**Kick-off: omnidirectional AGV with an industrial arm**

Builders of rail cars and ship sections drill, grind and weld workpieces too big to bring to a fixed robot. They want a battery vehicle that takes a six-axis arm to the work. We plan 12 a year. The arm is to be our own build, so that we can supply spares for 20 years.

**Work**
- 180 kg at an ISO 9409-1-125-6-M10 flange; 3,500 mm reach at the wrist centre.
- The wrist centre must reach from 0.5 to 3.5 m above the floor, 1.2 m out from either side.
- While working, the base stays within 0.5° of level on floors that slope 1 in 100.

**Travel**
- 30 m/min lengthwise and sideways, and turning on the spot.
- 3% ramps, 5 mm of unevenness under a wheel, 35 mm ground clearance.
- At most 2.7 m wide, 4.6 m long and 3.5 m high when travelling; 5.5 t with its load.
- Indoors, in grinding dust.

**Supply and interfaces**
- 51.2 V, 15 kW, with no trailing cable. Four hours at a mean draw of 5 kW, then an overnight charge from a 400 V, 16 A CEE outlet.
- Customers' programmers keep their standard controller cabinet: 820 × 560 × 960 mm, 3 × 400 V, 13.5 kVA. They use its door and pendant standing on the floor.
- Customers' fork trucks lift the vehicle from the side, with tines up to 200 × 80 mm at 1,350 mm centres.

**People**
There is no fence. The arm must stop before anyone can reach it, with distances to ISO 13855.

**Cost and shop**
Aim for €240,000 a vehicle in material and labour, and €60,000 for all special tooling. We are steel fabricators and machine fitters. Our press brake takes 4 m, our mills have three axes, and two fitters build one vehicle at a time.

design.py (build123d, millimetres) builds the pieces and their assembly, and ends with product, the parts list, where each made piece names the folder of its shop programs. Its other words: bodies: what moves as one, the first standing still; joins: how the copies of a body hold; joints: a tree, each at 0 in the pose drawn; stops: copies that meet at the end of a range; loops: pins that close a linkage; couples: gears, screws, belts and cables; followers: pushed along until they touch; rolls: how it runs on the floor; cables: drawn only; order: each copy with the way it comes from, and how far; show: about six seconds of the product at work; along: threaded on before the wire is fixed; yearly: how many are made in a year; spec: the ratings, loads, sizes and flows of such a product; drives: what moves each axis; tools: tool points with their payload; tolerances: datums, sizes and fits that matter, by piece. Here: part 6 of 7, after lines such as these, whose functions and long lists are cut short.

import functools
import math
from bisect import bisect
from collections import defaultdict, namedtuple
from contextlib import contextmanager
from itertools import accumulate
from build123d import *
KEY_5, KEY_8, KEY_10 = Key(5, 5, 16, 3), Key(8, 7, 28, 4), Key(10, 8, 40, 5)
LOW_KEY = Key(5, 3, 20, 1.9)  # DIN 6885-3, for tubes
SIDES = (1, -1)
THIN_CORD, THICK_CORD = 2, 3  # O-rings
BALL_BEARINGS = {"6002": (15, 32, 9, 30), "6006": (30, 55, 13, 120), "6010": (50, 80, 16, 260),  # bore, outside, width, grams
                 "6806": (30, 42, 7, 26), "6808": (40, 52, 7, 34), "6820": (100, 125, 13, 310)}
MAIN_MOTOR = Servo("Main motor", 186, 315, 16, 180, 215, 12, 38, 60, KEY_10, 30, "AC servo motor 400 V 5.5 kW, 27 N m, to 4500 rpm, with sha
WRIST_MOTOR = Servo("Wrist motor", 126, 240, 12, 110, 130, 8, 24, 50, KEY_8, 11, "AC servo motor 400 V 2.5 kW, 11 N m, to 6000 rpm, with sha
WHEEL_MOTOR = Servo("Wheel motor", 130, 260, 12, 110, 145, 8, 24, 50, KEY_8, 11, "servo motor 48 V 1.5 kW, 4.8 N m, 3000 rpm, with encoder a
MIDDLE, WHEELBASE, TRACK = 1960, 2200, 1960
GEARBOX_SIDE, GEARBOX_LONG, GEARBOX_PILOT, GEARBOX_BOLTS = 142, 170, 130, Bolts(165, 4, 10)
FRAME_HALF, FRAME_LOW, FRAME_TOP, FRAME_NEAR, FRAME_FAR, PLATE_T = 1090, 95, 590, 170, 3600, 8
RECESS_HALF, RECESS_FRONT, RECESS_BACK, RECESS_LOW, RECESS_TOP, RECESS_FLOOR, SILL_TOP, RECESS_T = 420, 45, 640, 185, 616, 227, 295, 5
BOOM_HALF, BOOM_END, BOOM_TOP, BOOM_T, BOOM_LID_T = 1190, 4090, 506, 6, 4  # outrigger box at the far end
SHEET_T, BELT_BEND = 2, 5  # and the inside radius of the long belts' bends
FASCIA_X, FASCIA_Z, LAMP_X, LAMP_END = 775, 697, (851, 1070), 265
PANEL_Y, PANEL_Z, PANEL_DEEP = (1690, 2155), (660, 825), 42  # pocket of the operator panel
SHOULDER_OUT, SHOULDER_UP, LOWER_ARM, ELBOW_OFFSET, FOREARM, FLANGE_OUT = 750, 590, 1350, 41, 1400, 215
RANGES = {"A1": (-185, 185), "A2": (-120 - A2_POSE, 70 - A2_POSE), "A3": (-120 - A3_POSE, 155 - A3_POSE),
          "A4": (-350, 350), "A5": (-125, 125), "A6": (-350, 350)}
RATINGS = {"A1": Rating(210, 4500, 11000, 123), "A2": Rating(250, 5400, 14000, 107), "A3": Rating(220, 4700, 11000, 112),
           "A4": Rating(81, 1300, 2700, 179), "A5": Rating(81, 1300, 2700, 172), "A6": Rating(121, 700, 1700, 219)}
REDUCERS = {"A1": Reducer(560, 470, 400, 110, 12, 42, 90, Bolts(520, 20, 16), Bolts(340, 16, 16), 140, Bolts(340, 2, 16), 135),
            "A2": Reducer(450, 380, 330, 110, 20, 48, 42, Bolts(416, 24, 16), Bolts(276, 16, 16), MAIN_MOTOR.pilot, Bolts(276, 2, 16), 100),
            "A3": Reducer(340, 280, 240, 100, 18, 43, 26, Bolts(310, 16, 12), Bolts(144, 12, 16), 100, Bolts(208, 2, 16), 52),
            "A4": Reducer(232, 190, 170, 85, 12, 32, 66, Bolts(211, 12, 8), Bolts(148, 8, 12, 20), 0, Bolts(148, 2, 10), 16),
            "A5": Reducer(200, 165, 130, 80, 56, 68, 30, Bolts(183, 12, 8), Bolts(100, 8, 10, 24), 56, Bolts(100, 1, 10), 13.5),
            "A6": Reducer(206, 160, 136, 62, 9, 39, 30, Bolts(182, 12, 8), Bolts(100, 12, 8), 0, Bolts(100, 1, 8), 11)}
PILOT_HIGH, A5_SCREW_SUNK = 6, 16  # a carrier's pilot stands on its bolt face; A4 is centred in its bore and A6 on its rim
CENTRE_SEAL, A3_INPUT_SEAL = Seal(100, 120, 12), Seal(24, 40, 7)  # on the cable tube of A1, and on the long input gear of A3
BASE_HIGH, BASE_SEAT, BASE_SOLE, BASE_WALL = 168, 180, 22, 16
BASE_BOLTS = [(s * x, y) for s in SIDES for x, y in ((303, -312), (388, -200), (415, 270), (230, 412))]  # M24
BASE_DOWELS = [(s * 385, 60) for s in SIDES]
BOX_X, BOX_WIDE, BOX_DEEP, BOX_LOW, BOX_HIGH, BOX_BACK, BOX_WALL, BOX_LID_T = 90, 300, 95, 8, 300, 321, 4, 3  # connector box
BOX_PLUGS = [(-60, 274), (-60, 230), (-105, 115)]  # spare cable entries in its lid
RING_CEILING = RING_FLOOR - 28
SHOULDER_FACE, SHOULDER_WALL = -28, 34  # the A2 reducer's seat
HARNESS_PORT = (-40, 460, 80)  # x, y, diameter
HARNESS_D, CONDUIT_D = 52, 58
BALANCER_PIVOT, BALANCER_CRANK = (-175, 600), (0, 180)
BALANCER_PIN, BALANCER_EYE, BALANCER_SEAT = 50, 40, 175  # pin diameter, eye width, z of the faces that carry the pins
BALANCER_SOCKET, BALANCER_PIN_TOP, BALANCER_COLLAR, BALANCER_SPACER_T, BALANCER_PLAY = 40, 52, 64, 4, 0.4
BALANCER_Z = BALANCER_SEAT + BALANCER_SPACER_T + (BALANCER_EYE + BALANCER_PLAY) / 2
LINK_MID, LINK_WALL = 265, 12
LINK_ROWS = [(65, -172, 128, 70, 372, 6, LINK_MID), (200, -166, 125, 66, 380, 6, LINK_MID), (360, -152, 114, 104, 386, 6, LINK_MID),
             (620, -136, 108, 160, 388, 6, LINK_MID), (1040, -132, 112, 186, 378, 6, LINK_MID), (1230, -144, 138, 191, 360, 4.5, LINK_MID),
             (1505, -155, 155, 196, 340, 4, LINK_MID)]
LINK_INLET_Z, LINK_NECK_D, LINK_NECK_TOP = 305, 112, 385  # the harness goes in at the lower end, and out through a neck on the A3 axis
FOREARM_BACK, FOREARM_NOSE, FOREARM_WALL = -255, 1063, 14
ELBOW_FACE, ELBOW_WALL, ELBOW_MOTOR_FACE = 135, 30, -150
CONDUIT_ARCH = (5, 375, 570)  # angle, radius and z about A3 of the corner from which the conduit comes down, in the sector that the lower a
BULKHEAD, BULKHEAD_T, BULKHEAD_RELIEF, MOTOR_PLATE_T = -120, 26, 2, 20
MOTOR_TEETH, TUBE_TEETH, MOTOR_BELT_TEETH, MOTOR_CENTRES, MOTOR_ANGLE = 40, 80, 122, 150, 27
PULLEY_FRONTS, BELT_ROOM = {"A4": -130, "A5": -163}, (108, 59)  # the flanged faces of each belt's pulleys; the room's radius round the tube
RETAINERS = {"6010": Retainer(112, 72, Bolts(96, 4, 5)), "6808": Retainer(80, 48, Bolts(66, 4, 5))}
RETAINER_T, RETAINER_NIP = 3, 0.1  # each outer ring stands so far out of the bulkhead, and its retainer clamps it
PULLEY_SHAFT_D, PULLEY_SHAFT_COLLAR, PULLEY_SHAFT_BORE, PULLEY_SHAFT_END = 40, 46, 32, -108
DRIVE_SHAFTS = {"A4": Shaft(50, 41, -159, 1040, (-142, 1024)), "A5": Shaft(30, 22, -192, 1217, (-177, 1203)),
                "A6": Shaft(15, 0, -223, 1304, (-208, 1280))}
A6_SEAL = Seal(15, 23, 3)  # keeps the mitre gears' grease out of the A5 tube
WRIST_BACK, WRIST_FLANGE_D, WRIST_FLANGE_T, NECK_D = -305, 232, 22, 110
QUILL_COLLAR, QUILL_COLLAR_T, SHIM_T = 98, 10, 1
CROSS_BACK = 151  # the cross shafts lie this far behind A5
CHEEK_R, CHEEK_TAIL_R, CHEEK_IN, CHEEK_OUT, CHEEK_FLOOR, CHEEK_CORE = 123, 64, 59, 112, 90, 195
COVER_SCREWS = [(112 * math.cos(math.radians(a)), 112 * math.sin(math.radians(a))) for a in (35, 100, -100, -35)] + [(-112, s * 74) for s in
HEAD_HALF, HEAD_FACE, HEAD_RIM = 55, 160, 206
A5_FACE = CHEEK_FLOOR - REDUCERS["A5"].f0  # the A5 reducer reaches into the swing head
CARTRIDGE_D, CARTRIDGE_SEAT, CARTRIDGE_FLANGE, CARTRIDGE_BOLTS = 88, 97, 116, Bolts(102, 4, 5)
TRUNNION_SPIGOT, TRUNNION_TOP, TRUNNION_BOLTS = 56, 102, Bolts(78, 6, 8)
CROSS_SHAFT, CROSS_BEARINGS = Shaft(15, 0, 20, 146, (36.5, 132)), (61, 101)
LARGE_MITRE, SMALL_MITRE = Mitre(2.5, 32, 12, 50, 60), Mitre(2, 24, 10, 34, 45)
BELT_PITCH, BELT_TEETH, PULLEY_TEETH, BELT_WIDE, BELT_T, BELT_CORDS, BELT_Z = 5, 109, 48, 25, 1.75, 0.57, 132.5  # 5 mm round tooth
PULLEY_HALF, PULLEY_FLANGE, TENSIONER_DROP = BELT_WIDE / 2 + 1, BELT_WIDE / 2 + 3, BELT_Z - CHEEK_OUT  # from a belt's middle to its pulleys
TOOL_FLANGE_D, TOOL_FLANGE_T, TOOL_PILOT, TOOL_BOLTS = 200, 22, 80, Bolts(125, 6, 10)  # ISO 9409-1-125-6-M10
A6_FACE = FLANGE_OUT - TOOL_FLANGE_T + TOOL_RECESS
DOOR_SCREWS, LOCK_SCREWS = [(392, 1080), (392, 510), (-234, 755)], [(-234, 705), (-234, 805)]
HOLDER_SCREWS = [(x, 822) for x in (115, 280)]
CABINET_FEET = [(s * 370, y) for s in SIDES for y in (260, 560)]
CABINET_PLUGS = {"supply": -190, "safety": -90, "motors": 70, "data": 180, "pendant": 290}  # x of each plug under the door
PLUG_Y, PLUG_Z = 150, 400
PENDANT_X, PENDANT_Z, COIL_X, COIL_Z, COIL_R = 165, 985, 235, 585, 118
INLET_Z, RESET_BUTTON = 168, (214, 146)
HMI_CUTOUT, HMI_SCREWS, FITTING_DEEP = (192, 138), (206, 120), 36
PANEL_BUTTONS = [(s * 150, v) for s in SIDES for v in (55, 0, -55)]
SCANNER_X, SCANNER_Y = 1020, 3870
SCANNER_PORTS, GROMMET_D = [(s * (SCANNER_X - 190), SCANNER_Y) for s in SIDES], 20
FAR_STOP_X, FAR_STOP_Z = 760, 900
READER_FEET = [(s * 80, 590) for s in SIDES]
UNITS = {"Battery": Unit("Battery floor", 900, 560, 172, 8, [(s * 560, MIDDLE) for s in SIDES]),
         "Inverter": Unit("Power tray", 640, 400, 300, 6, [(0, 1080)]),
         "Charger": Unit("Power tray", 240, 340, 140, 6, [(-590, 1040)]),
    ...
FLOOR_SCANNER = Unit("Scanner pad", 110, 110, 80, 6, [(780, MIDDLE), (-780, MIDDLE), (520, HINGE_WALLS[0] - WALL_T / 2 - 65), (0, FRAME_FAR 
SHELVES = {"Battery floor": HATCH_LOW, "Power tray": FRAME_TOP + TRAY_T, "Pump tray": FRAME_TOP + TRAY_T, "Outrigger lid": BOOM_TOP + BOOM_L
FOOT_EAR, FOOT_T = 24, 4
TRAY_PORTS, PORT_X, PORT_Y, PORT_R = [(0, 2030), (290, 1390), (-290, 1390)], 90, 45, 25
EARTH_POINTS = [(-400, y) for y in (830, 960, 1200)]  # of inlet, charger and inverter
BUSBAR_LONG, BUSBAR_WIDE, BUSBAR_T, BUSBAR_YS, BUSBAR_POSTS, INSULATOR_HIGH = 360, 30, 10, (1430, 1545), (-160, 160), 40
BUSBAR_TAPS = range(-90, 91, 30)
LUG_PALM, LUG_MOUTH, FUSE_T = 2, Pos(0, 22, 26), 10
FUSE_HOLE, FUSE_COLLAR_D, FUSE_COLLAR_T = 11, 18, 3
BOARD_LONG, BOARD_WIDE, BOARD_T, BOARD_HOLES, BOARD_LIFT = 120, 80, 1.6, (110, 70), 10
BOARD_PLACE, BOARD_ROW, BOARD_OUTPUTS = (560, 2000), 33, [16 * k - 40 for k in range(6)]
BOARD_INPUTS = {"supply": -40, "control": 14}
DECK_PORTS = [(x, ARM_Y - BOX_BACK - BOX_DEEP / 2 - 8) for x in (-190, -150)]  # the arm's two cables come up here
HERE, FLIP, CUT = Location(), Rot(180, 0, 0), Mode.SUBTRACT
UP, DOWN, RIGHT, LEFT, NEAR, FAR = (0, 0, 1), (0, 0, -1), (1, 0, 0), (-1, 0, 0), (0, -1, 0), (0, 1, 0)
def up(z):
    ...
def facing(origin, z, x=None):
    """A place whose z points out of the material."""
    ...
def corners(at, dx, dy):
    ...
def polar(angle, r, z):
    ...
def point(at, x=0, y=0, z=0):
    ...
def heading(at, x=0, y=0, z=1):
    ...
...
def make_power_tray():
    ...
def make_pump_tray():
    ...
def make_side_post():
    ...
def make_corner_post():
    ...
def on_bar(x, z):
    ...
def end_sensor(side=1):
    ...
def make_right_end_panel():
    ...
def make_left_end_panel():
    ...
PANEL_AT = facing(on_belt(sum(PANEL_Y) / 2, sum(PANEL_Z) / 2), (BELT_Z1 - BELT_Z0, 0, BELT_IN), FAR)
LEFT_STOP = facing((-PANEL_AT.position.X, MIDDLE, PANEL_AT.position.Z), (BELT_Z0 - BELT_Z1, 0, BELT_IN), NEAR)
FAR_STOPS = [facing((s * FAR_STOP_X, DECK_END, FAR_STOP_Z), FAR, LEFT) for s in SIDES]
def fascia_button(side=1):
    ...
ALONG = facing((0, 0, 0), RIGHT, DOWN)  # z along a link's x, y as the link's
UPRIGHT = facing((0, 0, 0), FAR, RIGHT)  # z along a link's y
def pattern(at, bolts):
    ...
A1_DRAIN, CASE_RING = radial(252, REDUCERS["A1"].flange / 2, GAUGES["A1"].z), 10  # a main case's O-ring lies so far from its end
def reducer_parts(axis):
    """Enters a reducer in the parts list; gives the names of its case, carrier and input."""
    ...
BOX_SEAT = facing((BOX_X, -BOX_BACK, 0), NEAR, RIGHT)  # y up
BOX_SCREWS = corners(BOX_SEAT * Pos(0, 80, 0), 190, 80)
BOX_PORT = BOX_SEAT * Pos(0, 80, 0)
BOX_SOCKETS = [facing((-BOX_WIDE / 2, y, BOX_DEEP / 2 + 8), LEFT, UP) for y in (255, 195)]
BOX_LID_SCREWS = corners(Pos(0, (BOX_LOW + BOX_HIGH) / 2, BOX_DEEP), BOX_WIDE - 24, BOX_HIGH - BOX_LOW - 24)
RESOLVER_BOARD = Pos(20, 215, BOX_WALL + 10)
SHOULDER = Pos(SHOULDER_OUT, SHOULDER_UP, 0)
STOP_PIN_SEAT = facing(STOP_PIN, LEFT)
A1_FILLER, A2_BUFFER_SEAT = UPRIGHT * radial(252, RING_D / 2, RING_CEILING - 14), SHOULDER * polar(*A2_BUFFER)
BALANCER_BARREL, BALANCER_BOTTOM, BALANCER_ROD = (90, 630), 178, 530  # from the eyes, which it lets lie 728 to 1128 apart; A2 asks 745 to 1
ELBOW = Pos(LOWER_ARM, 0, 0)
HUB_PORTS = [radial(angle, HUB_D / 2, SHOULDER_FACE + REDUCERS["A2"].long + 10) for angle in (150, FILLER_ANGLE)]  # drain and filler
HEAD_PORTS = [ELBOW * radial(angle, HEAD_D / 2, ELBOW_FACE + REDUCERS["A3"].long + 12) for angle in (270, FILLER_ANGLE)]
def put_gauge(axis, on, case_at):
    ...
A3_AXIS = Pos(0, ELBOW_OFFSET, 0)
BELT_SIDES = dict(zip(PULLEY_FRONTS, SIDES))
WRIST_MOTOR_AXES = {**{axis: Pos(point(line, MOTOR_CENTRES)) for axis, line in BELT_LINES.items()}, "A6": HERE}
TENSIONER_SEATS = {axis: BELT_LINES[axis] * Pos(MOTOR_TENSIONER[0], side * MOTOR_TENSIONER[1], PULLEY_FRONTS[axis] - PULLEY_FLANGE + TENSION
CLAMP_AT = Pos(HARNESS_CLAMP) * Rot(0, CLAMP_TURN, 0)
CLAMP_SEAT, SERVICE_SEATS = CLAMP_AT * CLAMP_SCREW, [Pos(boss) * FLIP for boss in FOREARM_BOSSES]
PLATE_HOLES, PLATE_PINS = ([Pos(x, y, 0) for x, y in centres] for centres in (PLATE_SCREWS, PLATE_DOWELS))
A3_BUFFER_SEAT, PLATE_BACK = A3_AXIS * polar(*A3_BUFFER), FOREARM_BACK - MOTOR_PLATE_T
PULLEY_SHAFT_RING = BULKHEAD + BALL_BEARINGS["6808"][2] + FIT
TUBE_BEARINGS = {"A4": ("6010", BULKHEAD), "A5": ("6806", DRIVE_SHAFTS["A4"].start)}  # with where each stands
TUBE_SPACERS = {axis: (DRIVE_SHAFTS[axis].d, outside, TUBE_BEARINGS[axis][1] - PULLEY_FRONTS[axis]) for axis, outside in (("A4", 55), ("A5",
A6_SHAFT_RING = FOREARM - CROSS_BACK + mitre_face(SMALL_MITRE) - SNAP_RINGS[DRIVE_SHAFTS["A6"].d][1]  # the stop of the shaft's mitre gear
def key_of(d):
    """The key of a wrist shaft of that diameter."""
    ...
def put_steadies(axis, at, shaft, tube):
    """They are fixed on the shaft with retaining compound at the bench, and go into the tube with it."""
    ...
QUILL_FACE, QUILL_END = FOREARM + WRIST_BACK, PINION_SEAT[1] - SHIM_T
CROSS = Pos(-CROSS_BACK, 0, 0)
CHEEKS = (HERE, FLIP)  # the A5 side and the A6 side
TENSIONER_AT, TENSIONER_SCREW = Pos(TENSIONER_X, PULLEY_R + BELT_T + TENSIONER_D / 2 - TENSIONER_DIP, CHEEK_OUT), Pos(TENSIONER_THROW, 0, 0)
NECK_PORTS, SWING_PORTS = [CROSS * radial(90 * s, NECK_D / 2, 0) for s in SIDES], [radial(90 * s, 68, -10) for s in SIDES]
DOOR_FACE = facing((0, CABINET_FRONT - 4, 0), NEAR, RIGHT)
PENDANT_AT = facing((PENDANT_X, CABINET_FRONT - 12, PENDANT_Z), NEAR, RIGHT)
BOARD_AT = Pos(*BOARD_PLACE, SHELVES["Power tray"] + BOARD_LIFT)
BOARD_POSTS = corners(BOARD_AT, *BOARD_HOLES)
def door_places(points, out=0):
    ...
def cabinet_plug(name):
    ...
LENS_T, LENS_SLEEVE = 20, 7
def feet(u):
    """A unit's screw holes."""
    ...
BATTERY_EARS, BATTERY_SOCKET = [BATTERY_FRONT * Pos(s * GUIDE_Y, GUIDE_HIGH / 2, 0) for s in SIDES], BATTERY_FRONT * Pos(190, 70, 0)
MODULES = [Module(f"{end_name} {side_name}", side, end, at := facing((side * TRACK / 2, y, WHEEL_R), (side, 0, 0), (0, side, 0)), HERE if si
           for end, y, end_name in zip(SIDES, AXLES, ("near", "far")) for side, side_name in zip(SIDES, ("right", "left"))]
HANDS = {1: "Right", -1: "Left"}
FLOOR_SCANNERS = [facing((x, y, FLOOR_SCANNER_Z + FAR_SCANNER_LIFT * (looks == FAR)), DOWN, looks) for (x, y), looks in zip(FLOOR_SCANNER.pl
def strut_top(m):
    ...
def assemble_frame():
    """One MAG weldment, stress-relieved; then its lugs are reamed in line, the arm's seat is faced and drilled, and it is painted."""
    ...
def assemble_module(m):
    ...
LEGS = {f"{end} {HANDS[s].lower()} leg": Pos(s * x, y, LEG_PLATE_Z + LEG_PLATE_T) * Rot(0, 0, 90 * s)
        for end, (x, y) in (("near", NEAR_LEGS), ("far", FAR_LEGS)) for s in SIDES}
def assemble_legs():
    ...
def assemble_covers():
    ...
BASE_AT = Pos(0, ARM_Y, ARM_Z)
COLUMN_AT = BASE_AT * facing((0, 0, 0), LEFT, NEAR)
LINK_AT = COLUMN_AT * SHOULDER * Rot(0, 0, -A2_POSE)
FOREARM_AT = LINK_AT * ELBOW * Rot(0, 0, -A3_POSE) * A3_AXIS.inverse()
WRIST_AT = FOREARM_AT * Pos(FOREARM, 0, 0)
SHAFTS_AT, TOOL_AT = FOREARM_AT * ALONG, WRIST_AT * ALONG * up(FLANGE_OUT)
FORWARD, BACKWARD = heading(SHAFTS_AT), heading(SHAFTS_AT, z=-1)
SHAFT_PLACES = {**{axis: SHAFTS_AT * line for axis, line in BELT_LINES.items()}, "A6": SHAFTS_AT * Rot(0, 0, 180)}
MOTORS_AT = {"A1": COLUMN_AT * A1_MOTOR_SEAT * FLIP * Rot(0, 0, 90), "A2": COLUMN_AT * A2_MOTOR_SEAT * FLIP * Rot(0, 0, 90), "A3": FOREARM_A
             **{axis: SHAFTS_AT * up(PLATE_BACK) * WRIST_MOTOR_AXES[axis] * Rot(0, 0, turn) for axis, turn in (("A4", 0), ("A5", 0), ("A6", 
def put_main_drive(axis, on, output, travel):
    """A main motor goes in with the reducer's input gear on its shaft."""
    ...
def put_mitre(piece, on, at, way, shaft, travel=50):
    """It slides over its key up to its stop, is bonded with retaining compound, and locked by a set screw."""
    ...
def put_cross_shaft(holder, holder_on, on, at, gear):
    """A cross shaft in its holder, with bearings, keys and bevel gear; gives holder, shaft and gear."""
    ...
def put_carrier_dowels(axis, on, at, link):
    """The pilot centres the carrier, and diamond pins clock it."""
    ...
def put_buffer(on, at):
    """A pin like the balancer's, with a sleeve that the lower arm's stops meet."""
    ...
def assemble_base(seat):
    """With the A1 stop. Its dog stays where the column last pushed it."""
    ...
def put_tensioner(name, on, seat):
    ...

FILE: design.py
def put_belt(axis, side, driven_on, driven_shaft, driver_on, driver_shaft):
    """Each pulley slides over its key up to a spacer or shoulder, is bonded with retaining compound, and locked by a set screw."""
    at = WRIST_AT * side * up(BELT_Z)
    driven = put("Pulley", driven_on, at, travel=40, glue=driven_shaft)
    driver = put("Pulley", driver_on, at * CROSS, travel=40, glue=driver_shaft)
    for on, hub in ((driven_on, at), (driver_on, at * CROSS)):
        set_screw(5, on, hub * opposite_key(CROSS_SHAFT.d, 0))
    belt = put("Timing belt", "wrist", at, travel=40)
    couple(driver_on, driven_on, 1, driver, driven, belt=belt)
    put_tensioner(f"{axis} tensioner", "wrist", WRIST_AT * side * TENSIONER_AT)


def put_retainer(piece, number, at):
    at, screws = at * up(BULKHEAD) * FLIP, RETAINERS[number].screws
    put(piece, "forearm", at, travel=200)
    screw(screws.d, 16, "forearm", pattern(at, screws), RETAINER_T)


def put_drive_tube(axis, carried_by, outer_on, outer, forearm):
    """A tube and its belt drive. A sleeve presses each bearing home by its outer ring before the pulleys hide it."""
    on, rotor, at, shaft, (bearing, z) = f"{axis} shaft", f"{axis} rotor", SHAFT_PLACES[axis], DRIVE_SHAFTS[axis], TUBE_BEARINGS[axis]
    motor_at, middle = at * Pos(MOTOR_CENTRES, 0, 0), PULLEY_FRONTS[axis] - PULLEY_FLANGE
    with aside(f"{axis} tube with bearing", BACKWARD, 1600):
        tube = put(f"{axis} drive tube", on, at)
        put_bearing(bearing, at * up(z), BACKWARD, outer_on, on, outer, tube)
        put_spacer_ring(TUBE_SPACERS[axis], on, at * up(z) * FLIP)
        put_key(LOW_KEY, on, at, shaft.d, shaft.keys[0], tube)
        if axis == "A4":
            put_key(LOW_KEY, on, at, shaft.d, shaft.keys[1], tube)
        else:
            put_steadies(axis, at, tube, outer)
    if axis == "A4":
        put_retainer("Large retainer", bearing, SHAFTS_AT)
    with aside(f"{axis} pulley shaft with bearing", BACKWARD, 200):
        sleeve = put(f"{axis} pulley shaft", rotor, motor_at)
        put_bearing("6808", motor_at * up(BULKHEAD), FORWARD, "forearm", rotor, forearm, sleeve)
        put_snap_ring(PULLEY_SHAFT_D, rotor, motor_at * up(PULLEY_SHAFT_RING), sleeve)
        put_key(LOW_KEY, rotor, motor_at, PULLEY_SHAFT_D, middle, sleeve)
    put_retainer("Small retainer", "6808", SHAFTS_AT * WRIST_MOTOR_AXES[axis])
    driven = put(f"{axis} pulley", on, at * up(middle) * FLIP, glue=tube)
    driver = put("Motor pulley", rotor, motor_at * up(middle) * FLIP, glue=sleeve)
    belt = put("Motor belt", "forearm", at * up(middle) * (HERE if BELT_SIDES[axis] > 0 else FLIP), BACKWARD)
    put_tensioner(f"{axis} motor tensioner", "forearm", SHAFTS_AT * TENSIONER_SEATS[axis])
    joint(on, carried_by, at * up(FOREARM_NOSE))
    joint(rotor, "forearm", motor_at * up(BULKHEAD))
    couple(rotor, on, TUBE_TEETH / MOTOR_TEETH, driver, driven, belt=belt)
    return tube


def put_wrist_motors(forearm):
    """They close the forearm last, so that the long shafts can be backed up from behind while the wrist's bearings go onto them."""
    plate_at = SHAFTS_AT * up(PLATE_BACK)
    for put_pins, pin in zip((put_dowels, put_diamond_pins), PLATE_PINS):
        put_pins(8, "forearm", [SHAFTS_AT * up(FOREARM_BACK) * pin * FLIP], forearm)
    put("Motor plate", "forearm", plate_at, BACKWARD)
    screw(8, 35, "forearm", [plate_at * hole * FLIP for hole in PLATE_HOLES])
    # The A5 motor also turns with A4, and the A6 motor with A4 and A5; each couple names one driver only
    for axis, hub, on, also in (("A4", "A4 pulley shaft", "A4 rotor", {}), ("A5", "A5 pulley shaft", "A5 rotor", {"with": "A4"}), ("A6", "A6 coupling", "A6 shaft", {"with": "A4"})):
        motor = put_motor(WRIST_MOTOR, MOTORS_AT[axis], "forearm", on)
        PLACES["Wrist motor rotor"][-1] = PLACES[hub][0] * up(PLATE_BACK)  # its key is turned to the hub's keyway
        drive(axis, motor, RATINGS[axis], **also)


def assemble_forearm_drives(forearm):
    """Three concentric shafts, their belts, and the A4 reducer; gives the two bevel pinions at the nose.
    The reducer goes onto its tube from the front, where tube and key are seen and guided through its bore."""
    a4, a6, names = REDUCERS["A4"], DRIVE_SHAFTS["A6"], reducer_parts("A4")
    seat, apex = SHAFTS_AT * up(FOREARM_NOSE + a4.f1) * FLIP, up(FOREARM - CROSS_BACK)
    tubes = {"A4": put_drive_tube("A4", "forearm", "forearm", forearm, forearm)}
    case, carrier = put_unit(seat, FORWARD, 100, (names[0], "forearm"), (names[1], "wrist"))
    sleeve = copy_of(names[2], "A4 shaft", SHAFT_PLACES["A4"] * up(FOREARM_NOSE + a4.f1) * FLIP)
    BENCHES[-1][-1]["put"].append(sleeve)
    screw(8, 35, "forearm", pattern(SHAFTS_AT * up(FOREARM_NOSE), a4.case_bolts), a4.f1 - a4.f0)
    put_gauge("A4", "forearm", seat)
    couple("A4 shaft", "A4", RATINGS["A4"].ratio, sleeve, carrier, unit=True)
    tubes["A5"] = put_drive_tube("A5", "wrist", "A4 shaft", tubes["A4"], forearm)
    with aside("A6 shaft with coupling", BACKWARD, 1700):
        tubes["A6"] = put("A6 drive shaft", "A6 shaft", SHAFT_PLACES["A6"])
        put_steadies("A6", SHAFT_PLACES["A6"], tubes["A6"], tubes["A5"])
        put_key(KEY_5, "A6 shaft", SHAFT_PLACES["A6"], a6.d, a6.keys[0], tubes["A6"])
        put("A6 coupling", "A6 shaft", SHAFT_PLACES["A6"], BACKWARD, 60, press=tubes["A6"])
        set_screw(5, "A6 shaft", SHAFT_PLACES["A6"] * opposite_key(a6.d, a6.keys[0]))
    joint("A6 shaft", "wrist", SHAFTS_AT * up(a6.end))
    put_seal(A6_SEAL, "A5 shaft", SHAFTS_AT * up(DRIVE_SHAFTS["A5"].end - A6_SEAL.wide) * FLIP, tubes["A5"], FORWARD, 100)  # over a thin fitting sleeve, which covers keyseat and groove
    put_snap_ring(a6.d, "A6 shaft", SHAFT_PLACES["A6"] * up(A6_SHAFT_RING), tubes["A6"])
    pinions = []
    with aside("pinion quill", FORWARD, 250):
        quill = put("Pinion quill", "wrist", SHAFTS_AT)
        put_o_ring(QUILL_COLLAR, THIN_CORD, "wrist", SHAFTS_AT * up(QUILL_FACE + QUILL_COLLAR_T / 2))
        put_bearing("6006", SHAFTS_AT * up(QUILL_END) * FLIP, FORWARD, "wrist", "A5 shaft", quill, tubes["A5"])
    put("Pinion shim", "A5 shaft", SHAFTS_AT * up(QUILL_END))
    for axis, piece, turn in (("A5", "A5 bevel pinion", FLIP), ("A6", "A6 bevel gear", HERE)):
        put_key(key_of(DRIVE_SHAFTS[axis].d), f"{axis} shaft", SHAFT_PLACES[axis], DRIVE_SHAFTS[axis].d, DRIVE_SHAFTS[axis].keys[1], tubes[axis])
        pinions.append(put_mitre(piece, f"{axis} shaft", SHAFT_PLACES[axis] * apex * turn, FORWARD, tubes[axis], 150))
    put("Gear shim", "A6 shaft", SHAFT_PLACES["A6"] * apex * up(SMALL_MITRE.back), FORWARD)
    return pinions


def assemble_wrist(a5_pinion, a6_pinion):
    a5, a6 = REDUCERS["A5"], REDUCERS["A6"]
    with aside("wrist housing", FORWARD, 300):
        housing = put("Wrist housing", "wrist", WRIST_AT)
        nose = put_bearing("6002", SHAFTS_AT * up(DRIVE_SHAFTS["A6"].end - 9), BACKWARD, "wrist", "A6 shaft", housing, travel=250)
        put_carrier_dowels("A4", "wrist", WRIST_AT * ALONG * up(WRIST_BACK) * FLIP, housing)
    JOINS.append([nose[1], "A6 drive shaft-1", "press"])
    screw_on_washers(12, 45, "wrist", pattern(WRIST_AT * ALONG * up(WRIST_BACK), REDUCERS["A4"].carrier_bolts), WRIST_FLANGE_T)
    put_oil_plugs("wrist", WRIST_AT, NECK_PORTS)
    shafts = {}
    for axis, side, gear, pinion, sense in (("A5", HERE, "A5 bevel gear", a5_pinion, 1), ("A6", FLIP, "A6 bevel gear", a6_pinion, -1)):
        at = WRIST_AT * side * CROSS
        with aside(f"{axis} cartridge", heading(at), 150):
            _, shafts[axis], gear = put_cross_shaft("Bearing cartridge", "wrist", f"{axis} cross shaft", at, gear)
            put_o_ring(CARTRIDGE_D, THIN_CORD, "wrist", at * up(CROSS_BEARINGS[0] + 6))
        screw(5, 20, "wrist", pattern(at * up(CARTRIDGE_SEAT), CARTRIDGE_BOLTS), 8)
        couple(f"{axis} shaft", f"{axis} cross shaft", sense, pinion, gear)

    head, seat = put("Swing head", "swing head", WRIST_AT, FORWARD, 250), WRIST_AT * up(A5_FACE)
    put_carrier_dowels("A5", "swing head", seat, head)
    put_oil_plugs("swing head", WRIST_AT, SWING_PORTS)
    with aside("A5 reducer", heading(seat), 130):
        _, carrier, a5_input = put_unit(seat, heading(seat), 100, *zip(reducer_parts("A5"), ("wrist", "swing head", "A5 input")))
        put_o_ring(a5.pilot, THIN_CORD, "swing head", seat * up(-PILOT_HIGH / 2))
    screw(8, 30, "wrist", pattern(WRIST_AT * up(CHEEK_FLOOR), a5.case_bolts), a5.f1 - a5.f0)
    screw(10, 80, "swing head", pattern(seat, a5.carrier_bolts), a5.long - A5_SCREW_SUNK)
    put_gauge("A5", "wrist", seat)
    joint("A5 input", "wrist", seat * up(a5.long))
    couple("A5 input", "A5", RATINGS["A5"].ratio, a5_input, carrier, unit=True)

    side = WRIST_AT * FLIP
    with aside("trunnion", heading(side), 150):  # a sleeve presses it into the cheek by its bearing's outer ring
        trunnion, idler, idler_gear = put_cross_shaft("Trunnion", "swing head", "A6 idler", side, "A6 bevel gear")
        put_bearing("6820", side * up(CHEEK_FLOOR - BALL_BEARINGS["6820"][2]), heading(side, z=-1), "wrist", "swing head", housing, trunnion, travel=90)
        put_o_ring(TRUNNION_SPIGOT, THIN_CORD, "swing head", side * up(HEAD_HALF - 3))
    screw(8, 60, "swing head", pattern(side * up(TRUNNION_TOP), TRUNNION_BOLTS))

    seat = WRIST_AT * ALONG * up(A6_FACE) * FLIP
    with aside("A6 reducer", FORWARD, 200):
        _, carrier, a6_input = put_unit(seat, FORWARD, 100, *zip(reducer_parts("A6"), ("swing head", "flange", "A6 input")))
        put_bearing("6006", WRIST_AT * ALONG * up(SMALL_MITRE.back), BACKWARD, "swing head", "A6 input", shaft=a6_input)
        input_gear = put_mitre("A6 bevel gear", "A6 input", WRIST_AT * ALONG, BACKWARD, a6_input)
    screw(8, 35, "swing head", pattern(seat * up(a6.f0 + 11) * FLIP, a6.case_bolts))
    put_gauge("A6", "swing head", seat)
    put_carrier_dowels("A6", "flange", seat * FLIP, carrier)
    put("Tool flange", "flange", TOOL_AT)
    screw(8, 20, "flange", pattern(TOOL_AT * up(-9), a6.carrier_bolts))
    joint("A6 input", "swing head", WRIST_AT * ALONG * up(HEAD_FACE))
    couple("A6 input", "A6", RATINGS["A6"].ratio, a6_input, carrier, unit=True)
    couple("A6 idler", "A6 input", -1, idler_gear, input_gear)

    put_belt("A5", HERE, "A5 input", a5_input, "A5 cross shaft", shafts["A5"])
    put_belt("A6", FLIP, "A6 idler", idler, "A6 cross shaft", shafts["A6"])
    for side in CHEEKS:
        at = WRIST_AT * side * up(CHEEK_OUT)
        put("Wrist cover", "wrist", at)
        screw(5, 16, "wrist", [at * Pos(x, y, 0) for x, y in COVER_SCREWS], 8)


def assemble_balancer():
    pivot, crank = COLUMN_AT * Pos(*BALANCER_PIVOT, 0), LINK_AT * Pos(*BALANCER_CRANK, 0)
    line = (crank.position - pivot.position).normalized()
    barrel_at, rod_at = (facing(point(at, z=BALANCER_Z), LEFT, line) for at in (pivot, crank))
    for at, on in ((pivot, "column"), (crank, "lower arm")):
        put("Balancer spacer", on, at * up(BALANCER_SEAT))
    put("Balancer barrel", "balancer", barrel_at)
    BENCHES[-1][-1]["put"].append(copy_of("Balancer rod", "balancer rod", rod_at))
    for at, on in ((pivot, "column"), (crank, "lower arm")):
        put("Balancer pin", on, at * up(BALANCER_SEAT))
        screw(12, 110, on, [at * up(BALANCER_SEAT)], BALANCER_PIN_TOP)
    joint("balancer", "column", barrel_at)
    joint("balancer rod", "balancer", barrel_at * ALONG * up(BALANCER_BARREL[1]), kind="slide", range=[-38, 342])
    LOOPS.append({"between": ["balancer rod", "lower arm"], "at": point(rod_at), "axis": heading(rod_at)})


def assemble_arm():
    a1, a2, a3 = (REDUCERS[axis] for axis in ("A1", "A2", "A3"))
    seats = {"A1": COLUMN_AT * UPRIGHT * up(BASE_SEAT), "A2": COLUMN_AT * SHOULDER * up(SHOULDER_FACE), "A3": FOREARM_AT * A3_AXIS * up(ELBOW_FACE)}
    for axis, on, moves, at in (("A1", "frame", "column", seats["A1"]), ("A2", "column", "lower arm", seats["A2"] * FLIP),
                                ("A3", "lower arm", "forearm", seats["A3"] * FLIP), ("A4", "forearm", "wrist", SHAFTS_AT * up(FOREARM_NOSE)),
                                ("A5", "wrist", "swing head", WRIST_AT * FLIP), ("A6", "swing head", "flange", TOOL_AT * up(-TOOL_FLANGE_T))):
        joint(axis, on, at, moves, range=list(RANGES[axis]))

    def put_reducer(axis, case_at, case_on, carrier_on, length):
        """The case is bolted to the link that it turns, but at A3 to the lower arm, and there the carrier turns the forearm."""
        r, (case, carrier, _) = REDUCERS[axis], reducer_parts(axis)
        with aside(f"{axis} reducer", heading(case_at, z=-1), 180):
            put(case, case_on, case_at)
            BENCHES[-1][-1]["put"].append(carrier := copy_of(carrier, carrier_on, seats[axis]))
            put_o_ring(r.body, THICK_CORD, case_on, case_at * up(r.long - CASE_RING))
            if axis == "A2":
                put_o_ring(r.pilot, THIN_CORD, carrier_on, seats[axis] * up(-PILOT_HIGH / 2))
            if axis == "A3":
                put_seal(A3_INPUT_SEAL, carrier_on, seats[axis] * up(-PILOT_HIGH) * FLIP, carrier)
        screw(r.case_bolts.d, length, case_on, pattern(case_at * up(r.f0) * FLIP, r.case_bolts))
        put_gauge(axis, case_on, case_at)

    with aside("arm", UP, 400):
        put("Column", "column", COLUMN_AT)
        put("Stop pin", "column", COLUMN_AT * STOP_PIN_SEAT)
        screw(16, 80, "column", [COLUMN_AT * STOP_PIN_SEAT], 55)
        put_seal(CENTRE_SEAL, "column", COLUMN_AT * UPRIGHT * up(RING_CEILING + CENTRE_SEAL.wide), "Column-1", DOWN, 130)
        put_reducer("A1", seats["A1"], "column", "frame", 55)
        put_oil_plugs("column", HERE, [seats["A1"] * A1_DRAIN, COLUMN_AT * A1_FILLER])
        assemble_base(seats["A1"])
        screw(16, 60, "frame", pattern(seats["A1"] * FLIP, a1.carrier_bolts), 34, singly=True)
        put_main_drive("A1", "column", "A1 reducer carrier-1", 500)
        box_at = BASE_AT * BOX_SEAT
        put("Connector box", "frame", box_at)
        screw(6, 16, "frame", [BASE_AT * at for at in BOX_SCREWS], BOX_WALL)
        put("Harness grommet", "frame", BASE_AT * BOX_PORT * up(-4), press="Arm base-1")
        put("Harness grommet", "column", COLUMN_AT * Pos(*HARNESS_PORT[:2], 92), travel=40, press="Column-1")
        put("Resolver board", "frame", box_at * RESOLVER_BOARD)
        screw(3, 8, "frame", corners(box_at * RESOLVER_BOARD, 150, 90), 1.6)
        with aside("connector box lid", heading(box_at), 150):
            put("Connector box lid", "frame", box_at)
            for x, y in BOX_PLUGS:
                put_fitting("Blanking plug", 20, box_at * Pos(x, y, BOX_DEEP), BOX_LID_T)
        screw(6, 12, "frame", [box_at * at for at in BOX_LID_SCREWS], BOX_LID_T, "Button screw")

        put_buffer("column", COLUMN_AT * A2_BUFFER_SEAT)
        put_carrier_dowels("A2", "column", seats["A2"], "Column-1")
        with aside("lower arm with reducers", LEFT, 200):
            put("Lower arm", "lower arm", LINK_AT)
            put_reducer("A2", LINK_AT * up(SHOULDER_FACE), "lower arm", "column", 55)
            put_reducer("A3", LINK_AT * ELBOW * up(ELBOW_FACE), "lower arm", "forearm", 45)
            put("Harness grommet", "lower arm", LINK_AT * ELBOW * up(LINK_NECK_TOP - 14), travel=40, press="Lower arm-1")
            put("Harness grommet", "lower arm", LINK_AT * facing((LINK_ROWS[0][0] + LINK_WALL / 2, 0, LINK_INLET_Z), LEFT), travel=40, press="Lower arm-1")
            put_oil_plugs("lower arm", LINK_AT, HUB_PORTS + HEAD_PORTS)
        screw(16, 60, "column", pattern(seats["A2"] * FLIP, a2.carrier_bolts), SHOULDER_WALL, singly=True)
        put_main_drive("A2", "column", "A2 reducer case-1", 400)
        assemble_balancer()

        with aside("forearm with pins", RIGHT, 150):
            forearm = put("Forearm", "forearm", FOREARM_AT, RIGHT)
            put_carrier_dowels("A3", "forearm", seats["A3"], forearm)
        screw_on_washers(16, 60, "forearm", pattern(seats["A3"] * FLIP, a3.carrier_bolts), ELBOW_WALL)
        put_buffer("forearm", FOREARM_AT * A3_BUFFER_SEAT)
        put_main_drive("A3", "forearm", "A3 reducer carrier-1", 450)
        assemble_wrist(*assemble_forearm_drives(forearm))
        put_wrist_motors(forearm)
        put("Harness clamp", "forearm", FOREARM_AT * CLAMP_AT, heading(FOREARM_AT * CLAMP_SEAT))
        screw(8, 16, "forearm", [FOREARM_AT * CLAMP_SEAT], 3)


def strand(spine, u, v):
    """The corner points of one cable of a harness: the spine's, set off by (u, v) across it."""
    stops = [Vector(*item) for item in spine if not isinstance(item, str)]
    ways = [(b - a).normalized() for a, b in zip(stops, stops[1:])]
    across = Plane(stops[0], z_dir=ways[0])
    out = [across.from_local_coords((u, v, 0))]
    for corner, before, after in zip(stops[1:], ways, ways[1:] + ways[-1:]):
        out.append(out[-1] + before * ((corner - out[-1]).dot(before + after) / before.dot(before + after)))
    points = iter(out)
    return [item if isinstance(item, str) else tuple(next(points)) for item in spine]


def wire_arm():
    """A power and brake cable and a resolver cable for each motor: up through A1, along the lower arm's inside, and over the elbow.
    There the arch keeps its shape and turns with the forearm, and its 0.9 m take up A3's 138 degrees to each side as twist."""
    box_at, (port_x, port_y, _) = BASE_AT * BOX_SEAT, HARNESS_PORT
    column, link, forearm = ([lambda *p, at=at: point(at, *p) for at in (COLUMN_AT, LINK_AT, FOREARM_AT)])
    to_column = [point(box_at, 0, 80, 60), point(box_at, 0, 80, 12), point(box_at, 0, 80, -110), point(BASE_AT, 0, 0, 80), point(BASE_AT, 0, 1, 200), "column", column(0, 385, 0)]
    over_shoulder = [column(port_x, port_y, 106), column(port_x, port_y, LINK_INLET_Z + 15), column(520, 400, LINK_INLET_Z + 15),
                     "lower arm", link(-180, 0, LINK_INLET_Z), link(LINK_ROWS[0][0] - 8, 0, LINK_INLET_Z)]
    clamp = lambda z: point(FOREARM_AT * CLAMP_AT, z=z)
    over_elbow = [link(LOWER_ARM, 0, LINK_NECK_TOP), "forearm", forearm(0, ELBOW_OFFSET, CONDUIT_ARCH[2]), point(FOREARM_AT * A3_AXIS * polar(*CONDUIT_ARCH)), clamp(105), clamp(12)]
    to_elbow = [column(port_x, port_y, 20), *over_shoulder, link(250, 0, LINK_INLET_Z), link(LOWER_ARM, 0, LINK_INLET_Z - 6), link(LOWER_ARM, 0, LINK_NECK_TOP - 26), *over_elbow, clamp(-25)]
    for on, spine in (("column", over_shoulder), ("lower arm", over_elbow)):
        cable(CONDUIT_D, on, *spine, finish="black plastic")  # corrugated conduit round the harness, drawn as a cable
    beyond = {"A1": [column(-90, 450, -70), column(54, 450, -20)], "A2": [column(0, 450, -60), column(90, 480, -170), column(470, 590, -170), column(630, 590, -150)],
              "A3": [forearm(130, 205, -25), forearm(10, 165, -170)], "A4": [forearm(190, 212, 40), forearm(60, 225, 45), forearm(-60, 238, 55), forearm(-285, 238, 75)],
              "A5": [forearm(130, 212, -25), forearm(-20, 225, -90), forearm(-285, 238, -75)],
              "A6": [forearm(135, 205, -30), forearm(-20, 205, -135), forearm(-280, 195, -170), forearm(-310, 40, -150)]}
    lay = {"A1": 0, "A2": 180, "A3": 60, "A4": 120, "A5": 240, "A6": 300}
    for k, (axis, turn) in enumerate(lay.items()):
        motor = MAIN_MOTOR if k < 3 else WRIST_MOTOR
        for signal, d in ((False, 13), (True, 8)):
            u, v, _ = point(Rot(0, 0, turn + 30 * signal), 21.5 if signal else 14)
            route = strand(to_column + to_elbow * (k > 1), u, v)
            start = box_at * RESOLVER_BOARD * Pos(20 * k - 50, -38, 12) if signal else box_at * BOX_SOCKETS[0] * FLIP * Pos(u, v, 16)
            last = [(x, y, z + 12 * signal) for x, y, z in beyond[axis]]
            cable(d, *lead(start, 36 if signal else 135)[::-1], *route, *last, *lead(MOTORS_AT[axis] * motor_socket(motor, signal), 55), within=CONDUIT_D)


# ======== Assembly of the electrics ========
BATTERIES = [Pos(x, y, SHELVES["Battery floor"]) * Rot(0, 0, 180 * (x < 0)) for x, y in UNITS["Battery"].places]

def put_footed(piece, u, at):
    put(piece, "frame", at, travel=40 if u is FLOOR_SCANNER else 150)
    screw(u.screw, FOOT_T + u.screw, "frame", [at * Pos(x, y, 0) for x, y in feet(u)], FOOT_T, singly=True)


def put_units(shelf):
    for piece, u in UNITS.items():
        for x, y in u.places if u.shelf == shelf else []:
            put_footed(piece, u, Pos(x, y, SHELVES[shelf]))


def put_batteries():
    """Each rolls in through its hatch, where its two screws and its plug are at hand."""
    for at in BATTERIES:
        battery = put("Battery", "frame", at, heading(at, 1, 0, 0), 1000)
        screw(10, 25, "frame", [at * ear for ear in BATTERY_EARS])
        put("Battery plug", "frame", at * BATTERY_SOCKET, press=battery)  # it is plugged in, and held by its latch


def busbar_lugs(y):
    """For each branch, its fuse and where its lug lies; the fuses are on the plus bar."""
    branches = {"driver 3": "Branch fuse", "driver 1": "Branch fuse", "feed": None, "pump": "Pump fuse", "inverter": None, "driver 0": "Branch fuse", "driver 2": "Branch fuse"}
    fuses = {name: fuse if y == BUSBAR_YS[0] else None for name, fuse in branches.items()}
    top = SHELVES["Power tray"] + INSULATOR_HIGH + BUSBAR_T
    return {name: (fuse, Pos(x, y, top + FUSE_T * bool(fuse))) for (name, fuse), x in zip(fuses.items(), BUSBAR_TAPS)}


def assemble_electrics():
    put_batteries()
    for shelf in ("Power tray", "Pump tray"):
        put_units(shelf)
    for at in FLOOR_SCANNERS:
        put_footed("Floor scanner", FLOOR_SCANNER, at)
    for at in FAR_STOPS:
        put_fitting("Emergency stop", 22, at)
    for y in BUSBAR_YS:
        posts = [Pos(x, y, SHELVES["Power tray"]) for x in BUSBAR_POSTS]
        for at in posts:
            put("Insulator", "frame", at)
        put("Busbar", "frame", Pos(0, y, SHELVES["Power tray"] + INSULATOR_HIGH + BUSBAR_T / 2))
        screw(6, 20, "frame", posts, INSULATOR_HIGH + BUSBAR_T)
        for fuse, at in busbar_lugs(y).values():
            if fuse:
                put(fuse, "frame", at * up(-FUSE_T))
                put("Branch lug", "frame", at)
                put("Insulating collar", "frame", at * up(LUG_PALM))
                screw_on_washers(8, 25, "frame", [at], LUG_PALM + FUSE_COLLAR_T)
            else:
                put("Cable lug", "frame", at)
                screw(8, 12, "frame", [at], LUG_PALM)
    for x, y in EARTH_POINTS:
        at = Pos(x, y, SHELVES["Power tray"])
        put("Earth lug", "frame", at)
        screw(6, 8, "frame", [at], LUG_PALM)
    for x, y in TRAY_PORTS:
        put("Port grommet", "frame", Pos(x, y, FRAME_TOP), travel=20, snap="Power tray-1")
    for at in BOARD_POSTS:
        put("Board standoff", "frame", at)
    put("Brake board", "frame", BOARD_AT)
    screw(3, 6, "frame", BOARD_POSTS, BOARD_T)
    under = RECESS_FLOOR - RECESS_T
    put("Guidance reader", "frame", Pos(0, READER_FEET[0][1], under), DOWN, 60)
    screw(4, 8, "frame", [Pos(x, y, under) * FLIP for x, y in READER_FEET], FOOT_T)
    for s, at in zip(SIDES, BOOM_SENSORS):
        put_fitting("Ultrasonic sensor", 18, at * up(-BOOM_T), BOOM_T)
        put_fitting("Ultrasonic sensor", 18, end_sensor(s))
    lid = put("Outrigger lid", "frame", level(BOOM_TOP + BOOM_LID_T / 2))
    for x, y in SCANNER_PORTS:
        put("Grommet", "frame", Pos(x, y, BOOM_TOP), travel=20, snap=lid)
    screw(6, 12, "frame", [Pos(x, y, BOOM_TOP) for x in BOOM_RAILS for y in BOOM_LID_SCREWS], BOOM_LID_T, "Button screw")
    put_units("Outrigger lid")


def assemble_cabinet():
    cabinet = put("Cabinet", "frame", HERE, UP, 1000)
    put("Cabinet door", "frame", HERE, NEAR)
    screw(6, 25, "frame", door_places(DOOR_SCREWS[2:], -7))
    for at in door_places(DOOR_SCREWS[:2]):
        put("Door keeper", "frame", at)
        screw(6, 40, "frame", [at], 8, "Button screw")
    put("Door lock", "frame", HERE, NEAR)
    screw(6, 20, "frame", door_places(LOCK_SCREWS), 10, "Button screw")
    holder = put("Pendant holder", "frame", HERE, NEAR)
    screw(6, 16, "frame", door_places(HOLDER_SCREWS), 8)
    screw(12, 25, "frame", [Pos(x, y, RECESS_FLOOR) * FLIP for x, y in CABINET_FEET], RECESS_T)
    for name in CABINET_PLUGS:
        put("Cabinet plug", "frame", cabinet_plug(name), press=cabinet)  # it is plugged in, and held by its locking lever
    put("Pendant", "frame", PENDANT_AT, UP, 60, rests=holder)
    BENCHES[-1][-1]["put"] += [copy_of("Enabling switch", "frame", PENDANT_AT * Pos(s * 84, 0, 0)) for s in SIDES]


def assemble_lamp(side):
    lens = put("Corner lens", "frame", level(GUNWALE_Z + LENS_T / 2, side), UP)
    holes = [Pos(side * x, y, GUNWALE_Z) for x, y in LAMP_SCREWS]
    for at in holes:
        put("Lens sleeve", "frame", at, travel=30)
    screw(5, 25, "frame", holes, LENS_T, "Button screw")
    put("Light bar", "frame", Pos(side * sum(LAMP_X) / 2, 8, GUNWALE_Z + LENS_T), glue=lens)


PANEL_FLOOR = PANEL_AT * up(-PANEL_DEEP - SHEET_T)


def assemble_panel():
    JOINS.append([*put_unit(PANEL_FLOOR, heading(PANEL_AT), 100, ("Touch panel", "frame"), ("Touch screen", "frame")), "glue"])
    screw(3, 6, "frame", corners(PANEL_FLOOR * FLIP, *HMI_SCREWS))
    for k, (u, v) in enumerate(PANEL_BUTTONS):
        put_fitting({0: "Pilot lamp", 2: "Emergency stop", 5: "Key switch"}.get(k, "Panel button"), 22, PANEL_FLOOR * Pos(u, v, 0))


def terminal(piece, k=0, x=0, y=0, way=UP, z=None):
    """A terminal on the lid of a unit under the covers, or at height z in the wall that looks that way."""
    u = UNITS[piece]
    return facing((u.places[k][0] + x + way[0] * u.wide / 2, u.places[k][1] + y + way[1] * u.long / 2, SHELVES[u.shelf] + (z or u.high)), way)


def bridge(d, a, b, z, *via, **look):
    """A cable from one upright terminal to another, at height z."""
    (x0, y0, _), (x1, y1, _) = point(a), point(b)
    cable(d, point(a), (x0, y0, z), *[(x, y, z) for x, y in via], (x1, y1, z), point(b), **look)


def wire_supply():
    for pole, y, finish in zip(SIDES, BUSBAR_YS, ("red rubber", "black rubber")):
        lugs = {name: at * LUG_MOUTH for name, (_, at) in busbar_lugs(y).items()}
        for at, s in zip(BATTERIES, SIDES):
            (out, _, z), x, aisle, riser = (post := point(at * BATTERY_SOCKET, 45, 14 * pole, 28)), s * (34 + 14 * pole), MIDDLE + s * 350, TRAY_PORTS[0][1]
            cable(16, post, (out, aisle, z), (out - s * 70, aisle, z), (x, aisle, z), (x, riser, z), (x, riser, 672), point(terminal("Power switch box", x=x, way=FAR, z=76)), finish=finish)
        bridge(20, terminal("Power switch box", x=60 * pole, y=-60), lugs["feed"], 845 + 15 * pole, finish=finish)
        post = point(terminal("Inverter", x=lugs["inverter"].position.X, way=FAR, z=190 - 20 * pole))
        cable(20, point(lugs["inverter"]), (*point(lugs["inverter"])[:2], post[2]), post, finish=finish)
        for k in range(4):
            bridge(9, lugs[f"driver {k}"], terminal("Wheel driver", k, y=50 - 25 * pole), 750 - 25 * (k > 1), finish=finish)
        bridge(12, terminal("Power switch box", x=-115 - 18 * pole, y=-60), terminal("Charger", x=-22 * pole, y=150), 790 + 8 * pole, finish=finish)
        motor_end = Pos(-220 + 25 * pole, UNITS["Hydraulic pack"].places[0][1], SHELVES["Pump tray"] + 183)
        bridge(12, lugs["pump"], terminal("Pump contactor", x=25 * pole, y=-25), 890 + 8 * pole, (-120, 2200), (-120, 3050), finish=finish)
        bridge(12, terminal("Pump contactor", x=25 * pole, y=25), motor_end, 850 + 8 * pole, finish=finish)
    key = [PANEL_FLOOR * Pos(*PANEL_BUTTONS[-1], 0) * FLIP * Pos(5 * s, 0, FITTING_DEEP - SHEET_T) for s in SIDES]
    outlet, converter = ([terminal(piece, x=x + 19 * pole, y=y) for pole in SIDES] for piece, x, y in (("Power switch box", -100, 20), ("Dc converter", 0, -90)))
    for contact, post, z in zip(key, (outlet[0], converter[0]), (826, 836)):
        cable(5, *lead(contact, 30)[::-1], (880, 1700, z), (*point(post)[:2], z), point(post), finish="red rubber")
    bridge(5, outlet[1], converter[1], 790)
    cable(14, *lead(on_bar(0, INLET_Z) * FLIP * up(FITTING_DEEP - SHEET_T), 60)[::-1], (-300, 480, 135), (-300, 690, 135), (-300, 690, 660), *lead(terminal("Charger", way=NEAR, z=66), 130))
    from_inlet, from_charger, from_inverter = (Pos(x, y + 14, SHELVES["Power tray"] + 12) for x, y in EARTH_POINTS)
    earth = {"finish": "#9fc22e rubber"}
    cable(5, *lead(on_bar(0, INLET_Z) * FLIP * Pos(14, 0, FITTING_DEEP - SHEET_T), 50)[::-1], (-325, 480, 135), (-325, 690, 135), (-325, 690, 660), *lead(from_inlet), **earth)
    bridge(5, terminal("Charger", x=112, y=-66), from_charger, 770, **earth)
    bridge(5, terminal("Inverter", x=-305, y=134), from_inverter, 920, **earth)


def wire_cabinet():
    def from_plug(name, z):
        x, y = CABINET_PLUGS[name], PLUG_Y - 30
        return (x, y, PLUG_Z - 40), (x, y, 135), (x, y + 120, 135), (x, 580, 135), (x, 700, 135), (x, 700, z)

    cable(18, *from_plug("supply", 740), point(terminal("Inverter", x=CABINET_PLUGS["supply"], way=NEAR, z=146)))
    cable(9, *from_plug("safety", 950), (450, 1830, 950), point(terminal("Vehicle controller", x=-110, y=20)))
    for name, d, socket, (x, y) in zip(("motors", "data"), (30, 10), BOX_SOCKETS, DECK_PORTS):
        end = point(BASE_AT * BOX_SEAT * socket, z=22)
        cable(d, *from_plug(name, 900 + d * 1.2), (x + 150, 1400, 900 + d * 1.2), (x, y - 110, 900 + d * 1.2), (x, y, 900 + d * 1.2), (x, y, end[2]), end)
    turns, steps = 6, 10
    coil = [point(DOOR_FACE * Pos(COIL_X, COIL_Z, 14 + 6.4 * k / steps) * Rot(0, 0, 360 * k / steps), COIL_R + 9 + 15 * math.sin(k * math.pi / steps * 0.7)) for k in range(5, turns * steps + 9)]
    cable(10, *lead(PENDANT_AT * facing((-82, -145, 26), NEAR), 60)[::-1], *coil, (CABINET_PLUGS["pendant"], 15, PLUG_Z), point(cabinet_plug("pendant"), z=72), finish="#4a3f36 rubber")


def wire_wheels():
    """Motor, encoder and brake cables drop through the tray, and run between the beams to each module."""
    for k, m in enumerate(MODULES):
        motor_at, (port_x, port_y) = m.at * up(GEARBOX_FACE - GEARBOX_LONG), TRAY_PORTS[1 + (m.side < 0)]
        starts = terminal("Wheel driver", k, y=-40), terminal("Wheel driver", k, y=-70), BOARD_AT * Pos(BOARD_OUTPUTS[k], -BOARD_ROW, BOARD_T)
        for n, (d, start) in enumerate(zip((14, 8, 6), starts)):
            x, y, z, low = port_x + 30 * (n - 1), port_y - 22 * m.end, 800 + 22 * n + 4 * k, 440 - 25 * n
            socket = motor_at * motor_socket(WHEEL_MOTOR, n == 1) * Pos(0, (-3, 0, 8)[n], 0)
            ahead = point(socket, z=60)
            cable(d, point(start), (*point(start)[:2], z), (x, y, z), (x, y, low), (x, ahead[1] + m.end * 220, low), f"{m.name} swing", (*ahead[:2], low - 10), ahead, point(socket))


def wire_controls():
    inputs = iter([terminal("Vehicle controller", x=x, y=y) for y in range(-40, 41, 20) for x in range(-90, 111, 20)])

    def to_controller(*route, d=6):
        end = next(inputs)
        cable(d, *route, (*point(end)[:2], route[-1][2]), point(end), finish="grey rubber")

    def behind(at, straight=30):
        return lead(at * FLIP * up(FITTING_DEEP - SHEET_T), straight)[::-1]

    bridge(6, terminal("Power switch box", x=120, y=60), next(inputs), 810, finish="violet rubber")
    bridge(6, terminal("Charger", x=-112, y=100), next(inputs), 975, finish="grey rubber")
    bridge(8, terminal("Hydraulic pack", x=75, y=-90, z=200), next(inputs), 880, (100, 3000), (100, 2200), finish="grey rubber")
    bridge(6, terminal("Pump contactor", x=55), next(inputs), 865, (70, 3000), (70, 2200), finish="violet rubber")
    bridge(6, terminal("Inclinometer"), next(inputs), 900, finish="grey rubber")
    for k in range(4):
        bridge(6, terminal("Wheel driver", k, y=-5), next(inputs), 765 + 7 * k, finish="violet rubber")
    for pole, finish in zip(SIDES, ("red rubber", "black rubber")):
        bridge(5, terminal("Dc converter", x=19 * pole, y=60), next(inputs), 800 + 4 * pole, finish=finish)
        bridge(3, terminal("Dc converter", x=19 * pole, y=90), BOARD_AT * Pos(BOARD_INPUTS["supply"] - 2 * pole, BOARD_ROW, BOARD_T), 780 + 4 * pole, finish=finish)
    bridge(6, BOARD_AT * Pos(BOARD_INPUTS["control"], BOARD_ROW, BOARD_T), next(inputs), 730, finish="grey rubber")
    to_controller(*lead(PANEL_FLOOR * FLIP * up(26), 40)[::-1], (800, 1920, 720))
    for u, v in PANEL_BUTTONS[:-1]:
        to_controller(*behind(PANEL_FLOOR * Pos(u, v, 0), 20), (830, 1920 + u / 2, 735 + v / 5))
    to_controller(*behind(on_bar(*RESET_BUTTON)), (260, 700, 150), (260, 700, 915), (400, 1400, 915))
    to_controller((0, READER_FEET[0][1] + 30, 170), (0, 680, 170), (0, 680, 965))
    to_controller(*behind(LEFT_STOP), (-860, 2060, 745), (300, 2100, 745))
    right, left, near, far = (lead(at * facing((-FLOOR_SCANNER.wide / 2, 0, 24), LEFT), 45)[::-1] if k < 2 else
                              lead(at * facing((0, FLOOR_SCANNER.long / 2, 20), FAR), 60)[::-1] for k, at in enumerate(FLOOR_SCANNERS))
    for start, s in zip((right, left), SIDES):
        to_controller(*start, (s * 680, 1530, 101), (s * 680, 1530, 300), (s * 360, 1390, 300), (s * 360, 1390, 905))
    to_controller(*near, (380, 720, 105), (380, 720, 985))
    to_controller(*far, (130, 3700, 320), (150, 3150, 410), (170, 2165, 410), (170, 2165, 850))
    for k, s in enumerate(SIDES):
        to_controller(*behind(FAR_STOPS[k], 120), (s * 700, 2150, FAR_STOP_Z + 10 * s))
        to_controller(*behind(fascia_button(s), 120), (s * 700, 700, 935), (s * 700, 1300, 935))
        to_controller(*behind(end_sensor(s), 20), (s * 610, 260, 520), (s * 680, 500, 945), (s * 680, 1300, 945))
        lamp, output = (s * sum(LAMP_X) / 2, 32, GUNWALE_Z + LENS_T + 14), point(BOARD_AT, BOARD_OUTPUTS[4 + k], -BOARD_ROW, BOARD_T)
        cable(5, lamp, (lamp[0], 140, lamp[2]), (s * 720, 480, 925), (s * 720, 1300, 925), (*output[:2], 925), output, finish="grey rubber")
        homeward = lambda n: [(s * (200 + n), 3750, 340), (s * (200 + n), 3150, 400), (s * (200 + n), 2165, 400), (s * (200 + n), 2165, 815 + n)]
        scanner, hole = point(terminal("Laser scanner", k, way=(-s, 0, 0), z=60)), SCANNER_PORTS[k][0]
        to_controller(scanner, (hole, *scanner[1:]), (hole, SCANNER_Y, 380), *homeward(0))
        to_controller(*behind(BOOM_SENSORS[k] * up(-SHEET_T), 25), (s * 1110, 3960, 290), (s * 850, 3930, 300), *homeward(12))
        for n, socket in enumerate((LEG_TOP * STROKE_SOCKET, LEG_TAPPING * PRESSURE_SOCKET)):
            near, far = (lead(LEGS[f"{end} {HANDS[s].lower()} leg"] * socket, 40)[::-1] for end in ("near", "far"))
            x = s * (745 - 10 * n)
            to_controller(*near, (x, *near[1][1:]), (x, 520, 955), (x, 1300, 955))
            to_controller(*far, (s * 880, *far[1][1:]), *homeward(24 + 12 * n))
    for m in MODULES:
        s, start = m.side, lead(strut_top(m) * STRUT_SOCKET, 45)[::-1]
        run = [(s * 600, 1375, 280), (s * 345, 1375, 280), (s * 345, 1375, 915)] if m.end > 0 else [(s * 600, 2560, 280), (s * 260, 2560, 280), (s * 260, 2165, 400), (s * 260, 2165, 870)]
        to_controller(f"{m.name} strut", *start, "frame", *run)


def pipe_hydraulics():
    """Two hoses to each leg, and one to each suspension cylinder. The valve block holds each far cylinder by itself
    and joins the two near ones to the accumulator, so that the vehicle stands on three points."""
    def hose(port, *route):
        cable(12, *lead(port, 70)[::-1], *route)

    for s in SIDES:
        port = lambda x, z: terminal("Hydraulic pack", x=s * x, way=NEAR, z=z)
        for n in range(2):
            valve = lambda end: lead(LEGS[f"{end} {HANDS[s].lower()} leg"] * Pos(12 - 24 * n, 80, 212) * UPRIGHT, 150)
            z, x = SHELVES["Pump tray"] + 150 + 30 * n, s * (785 + 20 * n)
            hose(port(70, 150 + 30 * n), (x, 3100, z), (x, 480, z), *valve("near"))
            hose(port(15, 50 + 30 * n), (s * 15, 3050 - 25 * n, 640 + 30 * n), (s * (40 + 20 * n), 3050 - 25 * n, 370), (s * (60 + 20 * n), 3840 + 20 * n, 360), *valve("far"))
        for m in (m for m in MODULES if m.side == s):
            end = strut_top(m) * Pos(62, 0, -42) * FLIP
            ahead, z = point(end, z=60), 105 + 15 * m.end
            run = [(s * 570, 2700, 430), (s * 570, 1300, 430)] if m.end > 0 else []
            hose(port(70, z), (s * (585 - 15 * m.end), 3040, SHELVES["Pump tray"] + z), (s * (585 - 15 * m.end), 3040, 395 + 35 * m.end), *run, f"{m.name} strut", ahead, point(end))


assemble_frame()
for module in MODULES:
    assemble_module(module)
assemble_legs()
assemble_electrics()
assemble_covers()
assemble_cabinet()
for x, y in BASE_DOWELS:
    put("Base dowel", "frame", BASE_AT * Pos(x, y, -28), press="Pedestal top-1")
assemble_arm()
screw(24, 60, "frame", [BASE_AT * Pos(x, y, 0) for x, y in BASE_BOLTS], BASE_SOLE, "Hexagon bolt", singly=True)
for run in (wire_supply, wire_cabinet, wire_wheels, wire_controls, wire_arm, pipe_hydraulics):
    run()

if __name__ == "__main__":
    assembly = Compound(children=[
        *[at * make_beam() for at in PLACES["Beam"]],  # Beam
        *[at * make_cross_tube() for at in PLACES["Cross tube"]],  # Cross tube
        *[at * make_hinge_wall() for at in PLACES["Hinge wall"]],  # Hinge wall
        *[at * make_lug() for at in PLACES["Lug"]],  # Lug
        *[at * make_side_plate() for at in PLACES["Side plate"]],  # Side plate
        *[at * make_fork_tube() for at in PLACES["Fork tube"]],  # Fork tube
        PLACES["Battery floor"][0] * make_battery_floor(),  # Battery floor-1
        *[at * make_battery_guide() for at in PLACES["Battery guide"]],  # Battery guide
        *[at * make_end_plate() for at in PLACES["End plate"]],  # End plate
        *[at * make_near_leg_plate() for at in PLACES["Near leg plate"]],  # Near leg plate
        *[at * make_recess_wall() for at in PLACES["Recess wall"]],  # Recess wall
        PLACES["Recess floor"][0] * make_recess_floor(),  # Recess floor-1
        PLACES["Recess sill"][0] * make_recess_sill(),  # Recess sill-1
        PLACES["Right end panel"][0] * make_right_end_panel(),  # Right end panel-1
        PLACES["Left end panel"][0] * make_left_end_panel(),  # Left end panel-1
        PLACES["Outrigger front"][0] * make_outrigger_front(),  # Outrigger front-1
        PLACES["Outrigger shell"][0] * make_outrigger_shell(),  # Outrigger shell-1
        *[at * make_outrigger_web() for at in PLACES["Outrigger web"]],  # Outrigger web
        *[at * make_far_leg_plate() for at in PLACES["Far leg plate"]],  # Far leg plate
        *[at * make_outrigger_rail() for at in PLACES["Outrigger rail"]],  # Outrigger rail
        *[at * make_scanner_pad() for at in PLACES["Scanner pad"]],  # Scanner pad
        *[at * make_pedestal_wall() for at in PLACES["Pedestal wall"]],  # Pedestal wall
        *[at * make_pedestal_side() for at in PLACES["Pedestal side"]],  # Pedestal side
        *[at * make_pedestal_rib() for at in PLACES["Pedestal rib"]],  # Pedestal rib
        PLACES["Pedestal top"][0] * make_pedestal_top(),  # Pedestal top-1
        PLACES["Power tray"][0] * make_power_tray(),  # Power tray-1
        PLACES["Pump tray"][0] * make_pump_tray(),  # Pump tray-1
        *[at * make_side_post() for at in PLACES["Side post"]],  # Side post
        *[at * make_corner_post() for at in PLACES["Corner post"]],  # Corner post
        *[at * make_gunwale() for at in PLACES["Gunwale"]],  # Gunwale
        *[at * make_shadow_rail() for at in PLACES["Shadow rail"]],  # Shadow rail
        *[at * make_former() for at in PLACES["Former"]],  # Former
        *[at * make_belt_rail() for at in PLACES["Belt rail"]],  # Belt rail
        *[at * make_deck_rail() for at in PLACES["Deck rail"]],  # Deck rail
